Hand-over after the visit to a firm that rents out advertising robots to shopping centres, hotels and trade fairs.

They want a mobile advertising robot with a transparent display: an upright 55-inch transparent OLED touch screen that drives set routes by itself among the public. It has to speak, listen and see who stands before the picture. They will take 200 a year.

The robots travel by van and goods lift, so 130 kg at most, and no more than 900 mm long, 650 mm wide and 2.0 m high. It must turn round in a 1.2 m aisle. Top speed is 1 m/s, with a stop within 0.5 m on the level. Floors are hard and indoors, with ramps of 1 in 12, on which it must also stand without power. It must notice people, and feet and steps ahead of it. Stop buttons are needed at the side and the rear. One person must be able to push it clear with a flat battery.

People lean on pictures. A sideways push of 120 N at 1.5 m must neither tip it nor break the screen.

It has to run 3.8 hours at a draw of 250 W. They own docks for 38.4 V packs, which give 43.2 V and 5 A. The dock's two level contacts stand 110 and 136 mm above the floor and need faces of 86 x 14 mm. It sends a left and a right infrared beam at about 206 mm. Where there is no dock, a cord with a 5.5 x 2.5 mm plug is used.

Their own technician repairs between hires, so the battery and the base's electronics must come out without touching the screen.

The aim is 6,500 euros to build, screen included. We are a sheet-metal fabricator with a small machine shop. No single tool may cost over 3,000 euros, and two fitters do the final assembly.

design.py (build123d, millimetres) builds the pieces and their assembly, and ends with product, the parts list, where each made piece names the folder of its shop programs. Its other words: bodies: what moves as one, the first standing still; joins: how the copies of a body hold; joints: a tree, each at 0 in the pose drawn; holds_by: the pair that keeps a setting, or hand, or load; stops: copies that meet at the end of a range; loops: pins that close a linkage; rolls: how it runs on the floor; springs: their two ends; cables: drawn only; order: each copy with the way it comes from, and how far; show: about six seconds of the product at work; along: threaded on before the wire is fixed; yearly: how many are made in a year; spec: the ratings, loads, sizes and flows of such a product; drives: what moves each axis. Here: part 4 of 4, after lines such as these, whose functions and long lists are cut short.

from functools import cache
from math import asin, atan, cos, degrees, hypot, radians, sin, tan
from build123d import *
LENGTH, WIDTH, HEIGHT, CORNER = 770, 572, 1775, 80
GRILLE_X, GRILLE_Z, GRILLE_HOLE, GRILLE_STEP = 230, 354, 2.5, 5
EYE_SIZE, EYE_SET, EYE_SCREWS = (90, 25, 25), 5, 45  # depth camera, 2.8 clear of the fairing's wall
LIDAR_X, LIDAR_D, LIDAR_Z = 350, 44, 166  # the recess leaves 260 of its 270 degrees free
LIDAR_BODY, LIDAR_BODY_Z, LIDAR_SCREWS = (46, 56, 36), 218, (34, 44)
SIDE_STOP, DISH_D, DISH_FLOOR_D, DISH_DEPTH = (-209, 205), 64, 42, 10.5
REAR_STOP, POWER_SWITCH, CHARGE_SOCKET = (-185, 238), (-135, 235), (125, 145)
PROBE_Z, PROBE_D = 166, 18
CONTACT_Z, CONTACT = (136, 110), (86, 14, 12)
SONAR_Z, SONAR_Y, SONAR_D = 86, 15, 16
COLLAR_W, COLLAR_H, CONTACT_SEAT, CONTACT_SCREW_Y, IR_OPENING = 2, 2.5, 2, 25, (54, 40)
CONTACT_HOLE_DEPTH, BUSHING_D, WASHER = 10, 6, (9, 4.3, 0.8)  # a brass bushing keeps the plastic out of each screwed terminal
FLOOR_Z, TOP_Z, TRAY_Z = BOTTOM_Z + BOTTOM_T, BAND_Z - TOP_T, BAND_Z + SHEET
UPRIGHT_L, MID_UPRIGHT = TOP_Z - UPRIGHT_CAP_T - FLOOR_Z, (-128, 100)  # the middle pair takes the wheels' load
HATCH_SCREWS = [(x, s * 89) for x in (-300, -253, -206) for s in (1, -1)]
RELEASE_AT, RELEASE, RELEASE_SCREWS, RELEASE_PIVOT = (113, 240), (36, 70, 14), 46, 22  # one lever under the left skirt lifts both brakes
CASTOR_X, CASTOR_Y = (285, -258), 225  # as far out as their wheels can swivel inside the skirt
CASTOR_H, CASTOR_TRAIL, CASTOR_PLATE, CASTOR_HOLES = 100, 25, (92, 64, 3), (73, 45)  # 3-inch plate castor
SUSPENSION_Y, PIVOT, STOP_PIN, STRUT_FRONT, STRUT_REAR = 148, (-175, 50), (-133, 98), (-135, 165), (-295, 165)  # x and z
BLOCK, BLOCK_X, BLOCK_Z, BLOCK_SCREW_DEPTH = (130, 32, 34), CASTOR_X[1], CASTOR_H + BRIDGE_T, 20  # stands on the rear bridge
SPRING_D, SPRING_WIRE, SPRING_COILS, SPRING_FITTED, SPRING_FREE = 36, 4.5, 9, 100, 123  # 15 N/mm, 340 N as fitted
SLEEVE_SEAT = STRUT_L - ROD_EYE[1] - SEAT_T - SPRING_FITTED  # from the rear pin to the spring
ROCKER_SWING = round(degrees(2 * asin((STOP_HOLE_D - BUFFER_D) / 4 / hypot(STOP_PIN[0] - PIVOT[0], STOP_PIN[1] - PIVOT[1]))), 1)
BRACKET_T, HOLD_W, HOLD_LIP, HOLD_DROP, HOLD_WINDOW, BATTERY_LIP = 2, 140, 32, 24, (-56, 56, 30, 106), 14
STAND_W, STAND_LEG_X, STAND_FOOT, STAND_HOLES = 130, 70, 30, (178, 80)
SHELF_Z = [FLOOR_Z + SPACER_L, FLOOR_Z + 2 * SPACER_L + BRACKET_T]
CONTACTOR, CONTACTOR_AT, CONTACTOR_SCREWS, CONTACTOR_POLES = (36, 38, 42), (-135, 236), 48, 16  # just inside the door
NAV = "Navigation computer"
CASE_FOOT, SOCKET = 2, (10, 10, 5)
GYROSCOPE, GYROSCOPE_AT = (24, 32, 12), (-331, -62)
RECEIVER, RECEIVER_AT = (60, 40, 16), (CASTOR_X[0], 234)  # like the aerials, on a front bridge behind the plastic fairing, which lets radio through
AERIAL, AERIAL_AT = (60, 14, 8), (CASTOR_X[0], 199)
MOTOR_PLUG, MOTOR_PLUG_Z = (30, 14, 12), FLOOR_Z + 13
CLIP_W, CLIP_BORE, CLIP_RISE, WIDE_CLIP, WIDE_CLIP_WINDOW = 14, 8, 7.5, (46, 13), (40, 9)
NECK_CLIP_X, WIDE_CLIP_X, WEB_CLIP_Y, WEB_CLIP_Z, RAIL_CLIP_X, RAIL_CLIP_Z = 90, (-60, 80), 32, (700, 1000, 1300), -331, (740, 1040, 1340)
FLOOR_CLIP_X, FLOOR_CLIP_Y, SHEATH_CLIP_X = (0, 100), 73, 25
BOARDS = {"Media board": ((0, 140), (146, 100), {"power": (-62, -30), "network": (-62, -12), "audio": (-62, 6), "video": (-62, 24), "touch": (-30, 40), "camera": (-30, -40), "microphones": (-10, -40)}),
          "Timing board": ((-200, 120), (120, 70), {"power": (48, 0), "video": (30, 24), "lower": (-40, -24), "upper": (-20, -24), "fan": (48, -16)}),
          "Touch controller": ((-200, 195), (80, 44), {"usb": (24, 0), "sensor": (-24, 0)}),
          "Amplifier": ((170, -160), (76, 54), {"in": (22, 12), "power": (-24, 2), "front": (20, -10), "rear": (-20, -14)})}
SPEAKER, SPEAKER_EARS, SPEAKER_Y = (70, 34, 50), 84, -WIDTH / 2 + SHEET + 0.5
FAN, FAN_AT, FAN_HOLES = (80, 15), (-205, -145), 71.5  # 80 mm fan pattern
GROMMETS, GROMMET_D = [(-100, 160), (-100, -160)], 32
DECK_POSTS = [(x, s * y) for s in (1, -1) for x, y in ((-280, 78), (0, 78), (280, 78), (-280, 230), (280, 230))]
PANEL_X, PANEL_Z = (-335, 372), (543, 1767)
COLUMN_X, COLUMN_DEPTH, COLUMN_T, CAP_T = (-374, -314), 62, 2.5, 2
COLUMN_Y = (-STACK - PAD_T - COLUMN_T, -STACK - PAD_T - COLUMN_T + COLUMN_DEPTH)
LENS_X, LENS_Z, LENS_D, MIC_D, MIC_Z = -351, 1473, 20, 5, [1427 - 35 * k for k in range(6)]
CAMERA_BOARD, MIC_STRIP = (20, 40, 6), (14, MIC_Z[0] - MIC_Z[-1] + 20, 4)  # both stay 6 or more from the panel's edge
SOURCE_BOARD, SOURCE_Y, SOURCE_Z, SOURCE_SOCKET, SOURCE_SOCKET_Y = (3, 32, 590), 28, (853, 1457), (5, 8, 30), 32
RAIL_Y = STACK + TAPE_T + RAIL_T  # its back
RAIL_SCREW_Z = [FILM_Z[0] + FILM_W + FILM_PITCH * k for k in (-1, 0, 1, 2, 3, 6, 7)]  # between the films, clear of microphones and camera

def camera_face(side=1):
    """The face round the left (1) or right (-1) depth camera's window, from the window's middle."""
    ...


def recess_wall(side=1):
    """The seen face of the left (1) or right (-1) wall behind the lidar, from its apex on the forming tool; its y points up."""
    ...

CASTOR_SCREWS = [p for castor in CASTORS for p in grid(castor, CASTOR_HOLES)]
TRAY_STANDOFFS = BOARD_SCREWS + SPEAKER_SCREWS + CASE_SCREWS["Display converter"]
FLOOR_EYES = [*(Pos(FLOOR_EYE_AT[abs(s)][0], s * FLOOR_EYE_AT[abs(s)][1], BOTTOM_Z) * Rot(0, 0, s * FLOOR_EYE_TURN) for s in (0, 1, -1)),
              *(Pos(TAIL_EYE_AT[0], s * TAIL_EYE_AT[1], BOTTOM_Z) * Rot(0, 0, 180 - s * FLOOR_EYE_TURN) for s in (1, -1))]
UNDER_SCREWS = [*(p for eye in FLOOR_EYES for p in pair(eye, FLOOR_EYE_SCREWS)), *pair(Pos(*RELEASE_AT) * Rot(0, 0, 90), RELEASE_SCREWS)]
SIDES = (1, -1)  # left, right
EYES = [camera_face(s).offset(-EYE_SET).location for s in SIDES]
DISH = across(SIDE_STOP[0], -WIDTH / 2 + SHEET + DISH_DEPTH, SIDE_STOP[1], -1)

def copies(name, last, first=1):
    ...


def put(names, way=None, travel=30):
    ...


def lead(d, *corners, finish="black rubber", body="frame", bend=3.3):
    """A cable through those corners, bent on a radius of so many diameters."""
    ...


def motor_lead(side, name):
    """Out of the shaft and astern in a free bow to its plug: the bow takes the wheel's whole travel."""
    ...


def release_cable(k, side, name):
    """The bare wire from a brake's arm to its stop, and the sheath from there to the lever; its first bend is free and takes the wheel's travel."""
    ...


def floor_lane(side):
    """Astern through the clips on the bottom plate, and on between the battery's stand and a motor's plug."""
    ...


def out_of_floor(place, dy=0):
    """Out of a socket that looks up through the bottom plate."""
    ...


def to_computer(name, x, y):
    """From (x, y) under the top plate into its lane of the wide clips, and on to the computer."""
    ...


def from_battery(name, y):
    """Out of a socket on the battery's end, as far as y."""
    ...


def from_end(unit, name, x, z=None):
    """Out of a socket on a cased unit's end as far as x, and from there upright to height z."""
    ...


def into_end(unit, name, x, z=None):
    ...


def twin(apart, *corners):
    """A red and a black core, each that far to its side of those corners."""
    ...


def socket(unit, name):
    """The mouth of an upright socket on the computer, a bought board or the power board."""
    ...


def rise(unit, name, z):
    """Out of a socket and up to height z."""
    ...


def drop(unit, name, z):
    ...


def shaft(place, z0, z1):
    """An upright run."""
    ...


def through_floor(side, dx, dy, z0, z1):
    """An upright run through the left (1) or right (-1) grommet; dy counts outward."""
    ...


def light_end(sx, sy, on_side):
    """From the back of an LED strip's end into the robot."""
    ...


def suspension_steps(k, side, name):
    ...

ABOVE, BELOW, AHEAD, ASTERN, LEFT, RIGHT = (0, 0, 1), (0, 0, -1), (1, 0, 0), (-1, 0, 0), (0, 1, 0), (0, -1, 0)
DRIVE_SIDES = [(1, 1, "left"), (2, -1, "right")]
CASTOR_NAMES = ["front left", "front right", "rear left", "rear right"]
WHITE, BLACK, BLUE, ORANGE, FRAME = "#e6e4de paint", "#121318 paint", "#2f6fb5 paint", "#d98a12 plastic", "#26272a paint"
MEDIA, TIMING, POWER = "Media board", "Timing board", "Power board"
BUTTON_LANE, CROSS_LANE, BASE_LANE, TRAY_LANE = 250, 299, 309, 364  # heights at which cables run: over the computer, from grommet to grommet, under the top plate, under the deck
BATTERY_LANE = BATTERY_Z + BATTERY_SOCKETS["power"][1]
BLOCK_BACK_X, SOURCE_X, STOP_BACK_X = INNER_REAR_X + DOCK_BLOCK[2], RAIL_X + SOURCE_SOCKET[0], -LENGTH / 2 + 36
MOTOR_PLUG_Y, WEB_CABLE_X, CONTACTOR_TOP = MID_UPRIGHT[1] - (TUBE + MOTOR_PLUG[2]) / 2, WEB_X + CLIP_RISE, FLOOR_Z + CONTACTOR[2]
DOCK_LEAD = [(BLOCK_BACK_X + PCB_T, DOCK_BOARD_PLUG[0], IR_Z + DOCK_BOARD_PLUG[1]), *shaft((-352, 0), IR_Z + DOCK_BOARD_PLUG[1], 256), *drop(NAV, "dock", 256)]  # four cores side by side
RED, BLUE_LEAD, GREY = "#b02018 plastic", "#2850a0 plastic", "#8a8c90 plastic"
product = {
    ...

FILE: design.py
    # The springs press each drive wheel down with 260 N, and 180 N at the foot of a 5 degree ramp. The castors keep 57% of the weight. They stay down under 100 N sideways on the screen at 1.5 m, and 160 N tips the robot; 90 and 145 with their trail turned inward
    "springs": [{"copy": f"Spring-{k}", "from": [f"{name} sleeve", [STRUT_REAR[0] + SLEEVE_SEAT, s * SUSPENSION_Y, STRUT_REAR[1]]],
                 "to": [f"{name} rod", [STRUT_REAR[0] + SLEEVE_SEAT + SPRING_FITTED, s * SUSPENSION_Y, STRUT_REAR[1]]]} for k, s, name in DRIVE_SIDES],
    # 1 m/s on a 140 mm wheel is 820 degrees a second. A 5 degree slope asks 4.3 N m of each wheel, 6.4 while speeding up, which leaves 230 N on its tyre.
    # The driver limits braking to 7 N m, a stop from 1 m/s in 0.3 m; the rear castors would stay down to over 14.
    # Without current each motor's springs apply its brake: 6 N m against the 3.6 of that slope. For pushing, with or without power, one lever swings out from under the left skirt,
    # lifts both brakes through their cables and stays there
    "drives": [{"joint": f"{name} wheel", "by": [f"Motor stator-{k}", f"Motor drum-{k}"], "rated": 5, "peak": 15, "speed": 820, "brake": True} for k, _, name in DRIVE_SIDES],
    "rolls": {"along": [1, 0, 0], "wheels": [*[[f"{name} wheel", f"Tyre-{k}"] for k, _, name in DRIVE_SIDES], *[[f"{name} castor", f"Castor wheel-{k}"] for k, name in enumerate(CASTOR_NAMES, 1)]]},
    # Rails
    #   38.4 V, 19 A at most: battery, through its protection board, to the power board's 25 A fuse.
    #   38.4 V drive, 12 A peak: a 15 A fuse and the contactor, which breaks 50 A at 80 V, to the motor driver. It feeds each hub motor with 15 A peak
    #     and its brake with 24 V 0.4 A (phases, brake, Hall sensors and encoder in one lead). From behind that fuse a PTC resistor charges the driver for 0.75 s before the contactor closes.
    #   38.4 V stop circuit, 0.15 A: a 1 A fuse, the cord relay and the release lever's switch feed two channels, so a live lead in the charging socket or lifted brakes cut the drives too.
    #     Each stop button has a contact in both. The first, on plus, opens the driver's stop input: it stops the wheels within 0.6 s and lets the brakes fall.
    #     The second, on minus, starts a timer that cuts the contactor's coil after 0.8 s; a short between the two blows the fuse. The computer has to enable the driver anew. Computers and panel stay on.
    #   24 V, 0.2 A: motor driver to the five floor sensors. The outputs of the front three lie in series on its forward limit input, those of the two under the tail on its reverse limit input.
    #     A foot 0.45 m before the nose, or a drop 0.45 m before the castors, stops forward travel without the computer. Astern only a drop does, 0.45 m behind the rear castors.
    #   38.4 V auxiliary, 7 A at most: a soft-starting transistor, which the power switch turns on, and a 10 A fuse to both converters.
    #   24 V, 8 A: display converter to the amplifier (speakers) and to the timing board, which feeds both source boards and the fan.
    #   12 V, 10 A: logic converter to the navigation computer (lidar, lights) and the media board.
    #   5 V, USB: navigation computer to depth cameras, gyroscope, call receiver, dock board, probe and sonar; media board to touch controller, camera and microphones.
    #   43.2 V, 5 A charge: contacts or socket, each through its own blocking diodes, and a 7.5 A fuse to the battery. On the dock the panel goes to standby.
    #   Signals: CAN from the navigation computer to the motor driver, Ethernet to the media board, HDMI from there to the timing board, line audio to the amplifier.
    #     RS485 from the battery gives the computer charge, current and temperature. Four lines from the power board tell it: dock live, socket live, first stop channel closed, and
    #     contactor closed. If the last two disagree for over a second, a channel has failed or the contactor has welded, and it keeps the driver disabled.
    # A sheathed cable holds all the cores of its circuit, out and back. Each ends in a keyed plug, or a ring lug on a charging contact, and is drawn without it
    "cables": [
        lead(7, *from_battery("power", 200), (socket(POWER, "battery")[0], 200, BATTERY_LANE), *drop(POWER, "battery", BATTERY_LANE), finish=RED),
        lead(3, *from_battery("data", 215), (-280, 215, BATTERY_LANE), (-290, 60, 266), *drop(NAV, "battery", 266), finish=BLUE_LEAD),
        lead(3, *rise(POWER, "status", 266), *drop(NAV, "status", 266), finish=GREY),
        lead(5, *rise(POWER, "driver", 186), (-225, 66, 186), *into_end("Motor driver", "power", -134, 186), finish=RED),
        *[lead(3.5, *[Vector(p) + (s * 3.6, 0, 0) for p in rise(POWER, "contactor", z)], (socket(POWER, "contactor")[0] + s * 3.6, CONTACTOR_AT[1], z),
               *shaft((CONTACTOR_AT[0] - s * CONTACTOR_POLES / 2, CONTACTOR_AT[1]), z, CONTACTOR_TOP + 2 * SOCKET[2]), finish=RED) for s, z in zip(SIDES, (196, 201))],
        lead(3, *rise(POWER, "coil", 194), (-254, 70, 194), (-248, 110, 207), (-237, 223, 207), *shaft((CONTACTOR_AT[0], CONTACTOR_AT[1] + (SOCKET[1] - CONTACTOR[1]) / 2 + 1), 207, CONTACTOR_TOP + SOCKET[2]), finish=ORANGE),
        lead(3, *rise(POWER, "permit", 170), (-150, 48, 170), (-122, 44, 176), *into_end("Motor driver", "permit", -122, 160), finish=ORANGE),
        lead(3, *out_of_floor(Vector(RELEASE_AT)), (FLOOR_CLIP_X[1] + 35, 205, FLOOR_Z + CLIP_RISE), *floor_lane(1), *shaft((-112, STAND_W / 2 + 3), FLOOR_Z + 2, 229),
             (-225, 46, 229), *drop(POWER, "release", 229), finish=ORANGE),
        *[cable for side in DRIVE_SIDES for cable in release_cable(*side)],
        *[lead(3, *out_of_floor(eye.position), *out_of_floor(FLOOR_EYES[0].position, s * 3.2)[::-1], finish=GREY) for eye, s in zip(FLOOR_EYES[1:], SIDES)],
        lead(3, *out_of_floor(FLOOR_EYES[0].position), (300, -25, FLOOR_Z + CLIP_RISE), (170, -58, FLOOR_Z + CLIP_RISE), *floor_lane(-1), (-140, -STAND_W / 2 - 3, FLOOR_Z + 2),
             *into_end("Motor driver", "limit", -165), finish=GREY),
        *[lead(3, *out_of_floor(eye.position), (-348, s * 85, 100), (-300, s * 20, 106), *[Vector(p) + (0, s * 2, 0) for p in into_end("Motor driver", "tail", -190, 106)], finish=GREY)
          for eye, s in zip(FLOOR_EYES[3:], SIDES)],  # over the driver
        *[motor_lead(s, name) for _, s, name in DRIVE_SIDES],
        *[lead(6, *[(MID_UPRIGHT[0] - MOTOR_PLUG[0] / 2 - run, s * MOTOR_PLUG_Y, MOTOR_PLUG_Z) for run in (0, 15)], *into_end("Motor driver", name, -188)) for _, s, name in DRIVE_SIDES],
        lead(4, *rise(POWER, "logic", 180), (socket(POWER, "logic")[0], -14, 180), *into_end("Logic converter", "in", -152, 180), finish=RED),
        lead(5, *rise(POWER, "display", 292), (-250, 60, 292), (-250, -168, 292), *into_end("Display converter", "in", GROMMETS[1][0], 292), finish=RED),
        lead(3, (-LENGTH / 2 + 28, *POWER_SWITCH), (-320, *POWER_SWITCH), (-265, POWER_SWITCH[0], BUTTON_LANE), *drop(POWER, "switch", BUTTON_LANE)),
        lead(3, (SIDE_STOP[0], DISH.position.Y + 36, SIDE_STOP[1]), *shaft((SIDE_STOP[0], -205), SIDE_STOP[1], BUTTON_LANE), (-205, -10, BUTTON_LANE), *drop(POWER, "side stop", BUTTON_LANE)),
        lead(3, (STOP_BACK_X, *REAR_STOP), (-300, *REAR_STOP), (-233, -160, BUTTON_LANE), *drop(POWER, "rear stop", BUTTON_LANE)),
        *[lead(3, (BLOCK_BACK_X + WASHER[2] + 4, -CONTACT_SCREW_Y, z), (x, -CONTACT_SCREW_Y, z), *shaft((x, y), z, height), (socket(POWER, "dock")[0] - 25, y, height),
               *[Vector(p) + (pin_x, 0, 0) for p in drop(POWER, "dock", height)], finish=finish)
          for z, x, y, height, pin_x, finish in zip(CONTACT_Z, (-357, -351), (36, 41), (212, 205), (2.5, -2.5), (RED, "black rubber"))],
        lead(4, (-LENGTH / 2 + 16, *CHARGE_SOCKET), *shaft((-352, CHARGE_SOCKET[0]), CHARGE_SOCKET[1], 222), (-290, 100, 222), (-200, 52, 222), *drop(POWER, "socket", 222), finish=RED),
        lead(4, *from_end("Logic converter", "computer", -134, 272), *drop(NAV, "power", 272), finish=RED),
        lead(4, *from_end("Logic converter", "media", -126, 288), (-165, 50, 288), (-165, 150, 288), *through_floor(1, 5, 6, 288, TRAY_LANE), *drop(MEDIA, "power", TRAY_LANE), finish=RED),
        lead(3, *rise(NAV, "bus", 266), *into_end("Motor driver", "bus", -138, 266), finish=GREY),
        lead(4, (LIDAR_X - LIDAR_BODY[0] / 2, 0, 236), (245, 0, 236), *to_computer("lidar", 245, -3)[1:]),
        *[lead(4, *[tuple((eye * Pos(s * run, 0, -EYE_SIZE[2] / 2)).position) for run in (EYE_SIZE[0] / 2, EYE_SIZE[0] / 2 + 18)], (290, s * 138, 122), (150, s * 138, 122),
               *to_computer(f"{name} eye", 150, s * 138)) for eye, (_, s, name) in zip(EYES, DRIVE_SIDES)],
        *[lead(2, *[(AERIAL_AT[0] - AERIAL[0] / 2 - run, s * AERIAL_AT[1], BLOCK_Z + AERIAL[2] / 2) for run in (0, 20)], (140, s * 148, 130), *to_computer(f"{name} aerial", 140, s * 148), finish=GREY)
          for _, s, name in DRIVE_SIDES],
        lead(3, *[(RECEIVER_AT[0] - RECEIVER[0] / 2 - run, RECEIVER_AT[1], BLOCK_Z + RECEIVER[2] / 2) for run in (0, 20)], (130, 158, 138), *to_computer("caller", 130, 158)),
        lead(3, *shaft(GYROSCOPE_AT, SHELF_Z[1] + BRACKET_T + GYROSCOPE[2], 256), *drop(NAV, "gyroscope", 256)),
        *[lead(1.5, *[Vector(p) + (0, pin_y, 0) for p in DOCK_LEAD], finish=finish) for pin_y, finish in zip((3, 1, -1, -3), (RED, GREY, GREY, "black rubber"))],
        lead(3, (BLOCK_BACK_X + 4, 0, PROBE_Z), (-358, 0, PROBE_Z), *shaft((-358, -45), PROBE_Z, 262), *drop(NAV, "probe", 262), finish=GREY),
        lead(3, (BLOCK_BACK_X + 4, 0, SONAR_Z), (-358, 0, SONAR_Z), *shaft((-358, -80), SONAR_Z, 268), *drop(NAV, "sonar", 268), finish=GREY),
        *[lead(2.5, *rise(NAV, f"{name} lights", 276), (-335, s * 70, 276) if s > 0 else (-325, s * 120, 276), (-335, s * 158, 284), *light_end(-1, s, False)[::-1]) for _, s, name in DRIVE_SIDES],
        *[core for s in SIDES for core in twin((0, 0, 1), *light_end(-1, s, True), *light_end(1, s, True)[::-1])],
        lead(5, *rise(NAV, "media", 302), (-268, -26, 302), (-200, 166, 302), *through_floor(1, -4, 6, 302, 376), *drop(MEDIA, "network", 376), finish=BLUE_LEAD),
        lead(5, *from_end("Display converter", "out", GROMMETS[1][0] + 8, 291), (-94, -60, 291), (-106, 60, CROSS_LANE), *through_floor(1, -6, -5, CROSS_LANE, 372), *drop(TIMING, "power", 372), finish=RED),
        lead(4, *rise(MEDIA, "audio", 352), *through_floor(1, 6, -5, 352, CROSS_LANE), *through_floor(-1, 0, -10, CROSS_LANE, 368), (-85, -95, 368), (150, -95, 368), *drop("Amplifier", "in", 368), finish=GREY),
        *twin((0, 1, 0), *from_end("Display converter", "amplifier", 128, TRAY_LANE), *drop("Amplifier", "power", TRAY_LANE)),
        lead(2.5, *rise(TIMING, "fan", 350), *through_floor(1, 0, -9, 350, 304), *through_floor(-1, -8, -2, 304, 352), *shaft((FAN_AT[0] + 10, FAN_AT[1]), 352, TRAY_Z + FAN[1])),
        *[core for s, name in zip(SIDES, ("front", "rear")) for core in twin(
            (1, s, 0), *rise("Amplifier", name, TRAY_LANE), *[(s * GRILLE_X, y, TRAY_LANE) for y in (-215, SPEAKER_Y + SPEAKER[1])])],
        lead(5, *rise(MEDIA, "video", 356), (-85, 186, 356), (-150, 180, 356), *drop(TIMING, "video", 356)),
        lead(3, *rise(MEDIA, "touch", 348), (-80, 200, 348), *drop("Touch controller", "usb", 348)),
        *[lead(4, (SOURCE_X, SOURCE_SOCKET_Y, height), *shaft((RAIL_CLIP_X + s * 2, SOURCE_SOCKET_Y), height, height - 35), *shaft((RAIL_CLIP_X + s * 2, RAIL_Y + CLIP_RISE), height - 85, 460),
               *shaft((RAIL_CLIP_X + s * 2, 41), 400, z), (socket(TIMING, name)[0], 41, z), *drop(TIMING, name, z), finish=GREY)
          for name, height, s, z in zip(("lower", "upper"), SOURCE_Z, (-1, 1), (352, 358))],
        lead(2, *rise("Touch controller", "sensor", 370), (-262, 160, 370), (-262, 24, 370), (WEB_CABLE_X, 24, 370), *shaft((WEB_CABLE_X, 0), 400, PANEL_Z[0] + 20), (PANEL_X[0], 0, PANEL_Z[0] + 20), finish=ORANGE),

        lead(3, (LENS_X - 8, COLUMN_Y[0] + COLUMN_T + CAMERA_BOARD[2], LENS_Z), (LENS_X - 8, 14, LENS_Z), *shaft((WEB_CABLE_X, WEB_CLIP_Y + 1.7), LENS_Z - 25, 376),
             (socket(MEDIA, "camera")[0], WEB_CLIP_Y + 1.7, 376), *drop(MEDIA, "camera", 376)),
        lead(3, *shaft((LENS_X, COLUMN_Y[0] + COLUMN_T + MIC_STRIP[2] / 2), MIC_Z[-1] - 10, 1205), (WEB_CABLE_X, -3, 1180), *shaft((WEB_CABLE_X, WEB_CLIP_Y - 1.7), 1130, 346),
             (socket(MEDIA, "microphones")[0], WEB_CLIP_Y - 1.7, 346), *drop(MEDIA, "microphones", 346)),
    ],
    # Service: the door gives the fuses, the power board, the contactor, the computer and the battery, which slides out by its handle over the left wheel once two plugs and two screws are out.
    # The driver drops out below on its hatch, as each hub motor and castor does. The deck halves lift off the tray's boards; cover and column come off, and the source boards stay on their rail.
    # With its four screws out the fairing slides forward, and lays the depth cameras' shelf open. The lidar's screws are undone from below; it drops through the roof and comes out forward.
    # Their aim is calibrated in software.
    "order": [
        put("Bottom plate-1"), put(copies("Front bridge", 2) + copies("Rear bridge", 2), ABOVE), put(copies("Upright", 8), ABOVE), put(copies("Upright cap", 8), ABOVE),
        put("Motor plug-1", RIGHT), put("Motor plug-2", LEFT), *[step for side in DRIVE_SIDES for step in suspension_steps(*side)],
        *[put([f"Castor {part}-{k}" for part in ("plate", "fork", "wheel")], BELOW, 60) for k in range(1, 5)],
        put([f"Castor screw-{k}" for k, p in enumerate(CASTOR_SCREWS, 1) if p[0] - CASTOR_HOLES[0] / 2 in CASTOR_X], BELOW, 110),
        {"put": [f"Castor screw-{k}" for k, p in enumerate(CASTOR_SCREWS, 1) if p[0] + CASTOR_HOLES[0] / 2 in CASTOR_X], "path": [[0, 0, -14], [-12, 0, 0], [0, 0, -96]]},  # past the trailing forks
        put(["Release case-1", "Release lever-1"], BELOW), put(copies("Floor sensor", len(FLOOR_EYES)) + copies("Cable clip", 16, 15), BELOW), put(copies("Underside screw", len(UNDER_SCREWS)), BELOW),
        put(["Contactor-1", "Call receiver-1", *copies("Aerial", 2), *copies("Cable clip", 14, 11)], ABOVE), put(copies("Contactor screw", 2), ABOVE, 60),
        *[{"group": f"battery clamp {k}", "steps": [put(f"Battery clamp-{k}"), put(f"Battery pad-{k}", BELOW)]} for k in (1, 2)],
        {"group": "battery tray", "steps": [put("Battery stand-1"), put("Battery tray-1", ABOVE), put(copies("Battery nut", 2), RIGHT, 10), put(copies("Battery nut", 4, 3), LEFT, 10),
                                            put("@battery clamp 2", RIGHT, 40), put(copies("Battery screw", 4, 3), RIGHT)]},
        put("@battery tray", ABOVE, 260), put(copies("Stand screw", 4), ABOVE),
        put(copies("Lower spacer", 9), ABOVE),
        {"group": "power shelf", "steps": [put("Power shelf-1"), put(copies("Shelf standoff", 4) + copies("Converter nut", 4), BELOW), put("Power board-1", ABOVE), put(copies("Power board screw", 4), ABOVE),
                                           put("Logic converter-1", ABOVE), put(copies("Converter screw", 4), ABOVE)]},
        put("@power shelf", ABOVE, 200), put(copies("Upper spacer", 4), ABOVE),
        {"group": "computer shelf", "steps": [put("Computer shelf-1"), put(copies("Computer nut", 4), BELOW), put([f"{NAV}-1", "Gyroscope-1"], ABOVE), put(copies("Computer screw", 4), ABOVE)]},
        {"group": "camera shelf", "steps": [put("Camera shelf-1"), *[step for k, s, _ in DRIVE_SIDES for step in (
            put(f"Depth camera-{k}", camera_face(s).z_dir), put(copies("Camera screw", 2 * k, 2 * k - 1), -camera_face(s).z_dir, 10))]]},
        put("@computer shelf", ABOVE, 140), put("@camera shelf", ABOVE, 200), put(copies("Shelf screw", 9), ABOVE),
        {"group": "driver", "steps": [put("Driver hatch-1"), put("Motor driver-1", ABOVE), put(copies("Driver screw", 4), ABOVE)]},
        put("@driver", BELOW, 40), put(copies("Hatch screw", len(HATCH_SCREWS)), BELOW),
        {"group": "dock block", "steps": [put("Dock block-1"), put([*copies("Charging contact", 2), "Dock window-1"], ASTERN),
                                          *[put(copies(f"Contact {part}", 4), AHEAD) for part in ("bushing", "washer", "screw")],
                                          put(["Dock board-1", "Rear sonar-1", "Range probe-1"], AHEAD), put(copies("Dock board screw", 4), AHEAD)]},
        *[{"group": f"lug {k}", "steps": [put(f"Lug-{k}"), put(f"Lug nut-{k}", ABOVE)]} for k in range(1, 9)],
        {"group": "door frame", "steps": [put("Door frame-1"), put(copies("Door nut", 6), RIGHT), put("@lug 1", RIGHT)]},
        {"group": "stay", "steps": [put("Recess stay-1"), *[put(copies("Stay nut", 2 * k, 2 * k - 1), -recess_wall(s).z_dir, 10) for k, s, _ in DRIVE_SIDES]]},
        {"group": "shell", "steps": [
            put("Shell-1"), put("Recess roof-1", ABOVE, 90), put("@stay", BELOW, 160), put("Button dish-1", LEFT), put(copies("Weld stud", 4), AHEAD), *[put(f"@lug {k}", BELOW) for k in range(2, 9)],
            put("@door frame", RIGHT), {"put": ["Sill-1"], "path": [[0, 0, 5], [320, 0, 0]]}, put("Ledge-1", ABOVE), put("Neck-1", ABOVE),
            put(copies("Cable clip", 2), RIGHT), put(copies("Cable clip", 4, 3), LEFT),
            *[put(f"{part}-{k}", (sx, sy, 0), 20) for k, (sx, sy) in enumerate(((1, 1), (1, -1), (-1, 1), (-1, -1)), 1) for part in ("LED strip", "Diffuser")],
            put("@dock block", AHEAD), put(copies("Dock block nut", 4), AHEAD), put(["Stop button-1", "Stop button cap-1"], RIGHT, 50), put("Stop button nut-1", LEFT, 40),
            put(["Stop button-2", "Stop button cap-2"], ASTERN, 50), put(["Power switch-1", "Charging socket-1"], ASTERN, 40), put(["Stop button nut-2", "Power switch nut-1", "Socket nut-1"], AHEAD, 40)]},
        put("@shell", ABOVE, 270), put(copies("Shell screw", 8), BELOW),
        {"group": "lidar", "steps": [put("Lidar hanger-1"), put(copies("Lidar nut", 4), ABOVE), put("Lidar-1", BELOW), put(copies("Lidar screw", 4), BELOW, 60)]},
        {"group": "top plate", "steps": [put("Top plate-1"), put(copies("Weld nut", 4) + copies("Wide clip", 2), BELOW), put("@lidar", BELOW), put(copies("Hanger screw", 2), BELOW)]},
        put("@top plate", ABOVE, 160), put(copies("Top plate screw", 8), ABOVE),
        {"group": "tray", "steps": [
            put("Tray floor-1"), put("Band-1", ABOVE), put(copies("Tray standoff", len(TRAY_STANDOFFS)) + copies("Fan nut", 4), BELOW), put(copies("Grommet", 2), ABOVE),
            put([*(f"{name}-1" for name in BOARDS), "Display converter-1", "Fan-1", *copies("Speaker", 2)], ABOVE, 70), put(copies("Tray screw", len(TRAY_STANDOFFS)) + copies("Fan screw", 4), ABOVE)]},
        put("@tray", ABOVE), put(copies("Deck post", len(DECK_POSTS)), ABOVE), put(copies("Deck magnet", len(DECK_POSTS)), ABOVE),
        {"group": "column", "steps": [put("Column-1"), put(copies("Cover nut", 7), RIGHT, 10), put(copies("Rail stud", len(RAIL_SCREW_Z)), LEFT, 70), put("Column foot-1", BELOW), put("Column cap-1", ABOVE),
                                      {"put": ["Column camera-1", "Microphone strip-1"], "path": [[0, 8, 0], [70, 0, 0]]}, put(copies("Cable clip", 7, 5), AHEAD, 70)]},
        {"group": "screen", "steps": [
            put("Glass-1"), put(["OLED panel-1", *copies("Driver film", 8), *copies("Source board", 2)], LEFT), put("Interlayer-1", LEFT), put("Glass-2", LEFT), put(copies("Glass sleeve", 5), LEFT),
            put("Rail tape-1", LEFT), {"put": ["Board rail-1"], "path": [[8, 0, 0], [0, 50, 0]]}, put(copies("Cable clip", 10, 8), LEFT, 50),
            put("Setting strip-1", BELOW), put(["Clamp pad-1", "Edge strip-1"], RIGHT), put("Clamp pad-2", LEFT), put("Clamp angle-1", RIGHT), put("Clamp angle-2", LEFT),
            put(copies("Clamp screw", 5), RIGHT, 40), put(copies("Clamp nut", 5), LEFT), put("Glass edging-1", AHEAD, 710)]},
        # The rail's screws draw the column onto the glass where it stands, and their wide holes take up the rest; then the foot is bolted down
        put("@screen", ABOVE, 80), put(copies("Angle screw", 10), ABOVE), {"put": ["@column"], "path": [[0, 0, 70], [-90, 0, 0]]},
        *[put(copies(f"Rail {part}", len(RAIL_SCREW_Z)), LEFT, 60) for part in ("washer", "screw")], put(copies("Foot screw", 4), ABOVE),
        put("Column cover-1", LEFT, 60), put(copies("Cover screw", 7), LEFT), put("Cap pad-1", ABOVE),
        *[step for k, s, name in DRIVE_SIDES for step in (
            {"group": f"{name} deck", "steps": [put(f"{name.title()} deck-1"), put(f"Deck frame-{k}", BELOW)]}, {"put": [f"@{name} deck"], "path": [[0, 0, 10], [0, s * 80, 0]]})],
        put("Fairing-1", AHEAD, 320), *[put(copies("Fairing screw", 2 * k, 2 * k - 1), recess_wall(s).z_dir) for k, s, _ in DRIVE_SIDES],
        put("Battery-1", LEFT, 450), put("@battery clamp 1", LEFT, 180), put(copies("Battery screw", 2), LEFT), put("Door-1", LEFT), put(copies("Door screw", 6), LEFT),
    ],
    "show": [{"light": True, "seconds": 0.5}, {"move": {"roll": 700}, "seconds": 2},
             {"move": {f"{name} swivel": 180 for name in CASTOR_NAMES}, "seconds": 0.8}, {"move": {"roll": 0}, "seconds": 2},
             {"move": {"left suspension": -ROCKER_SWING, "right suspension": -ROCKER_SWING}, "seconds": 0.4}, {"move": {"left suspension": 0, "right suspension": 0}, "seconds": 0.4}],
    "spec": {"size": [LENGTH, WIDTH, HEIGHT], "grams": 122000, "volts": 38.4, "watts": 250, "run_hours": 3.8},
}
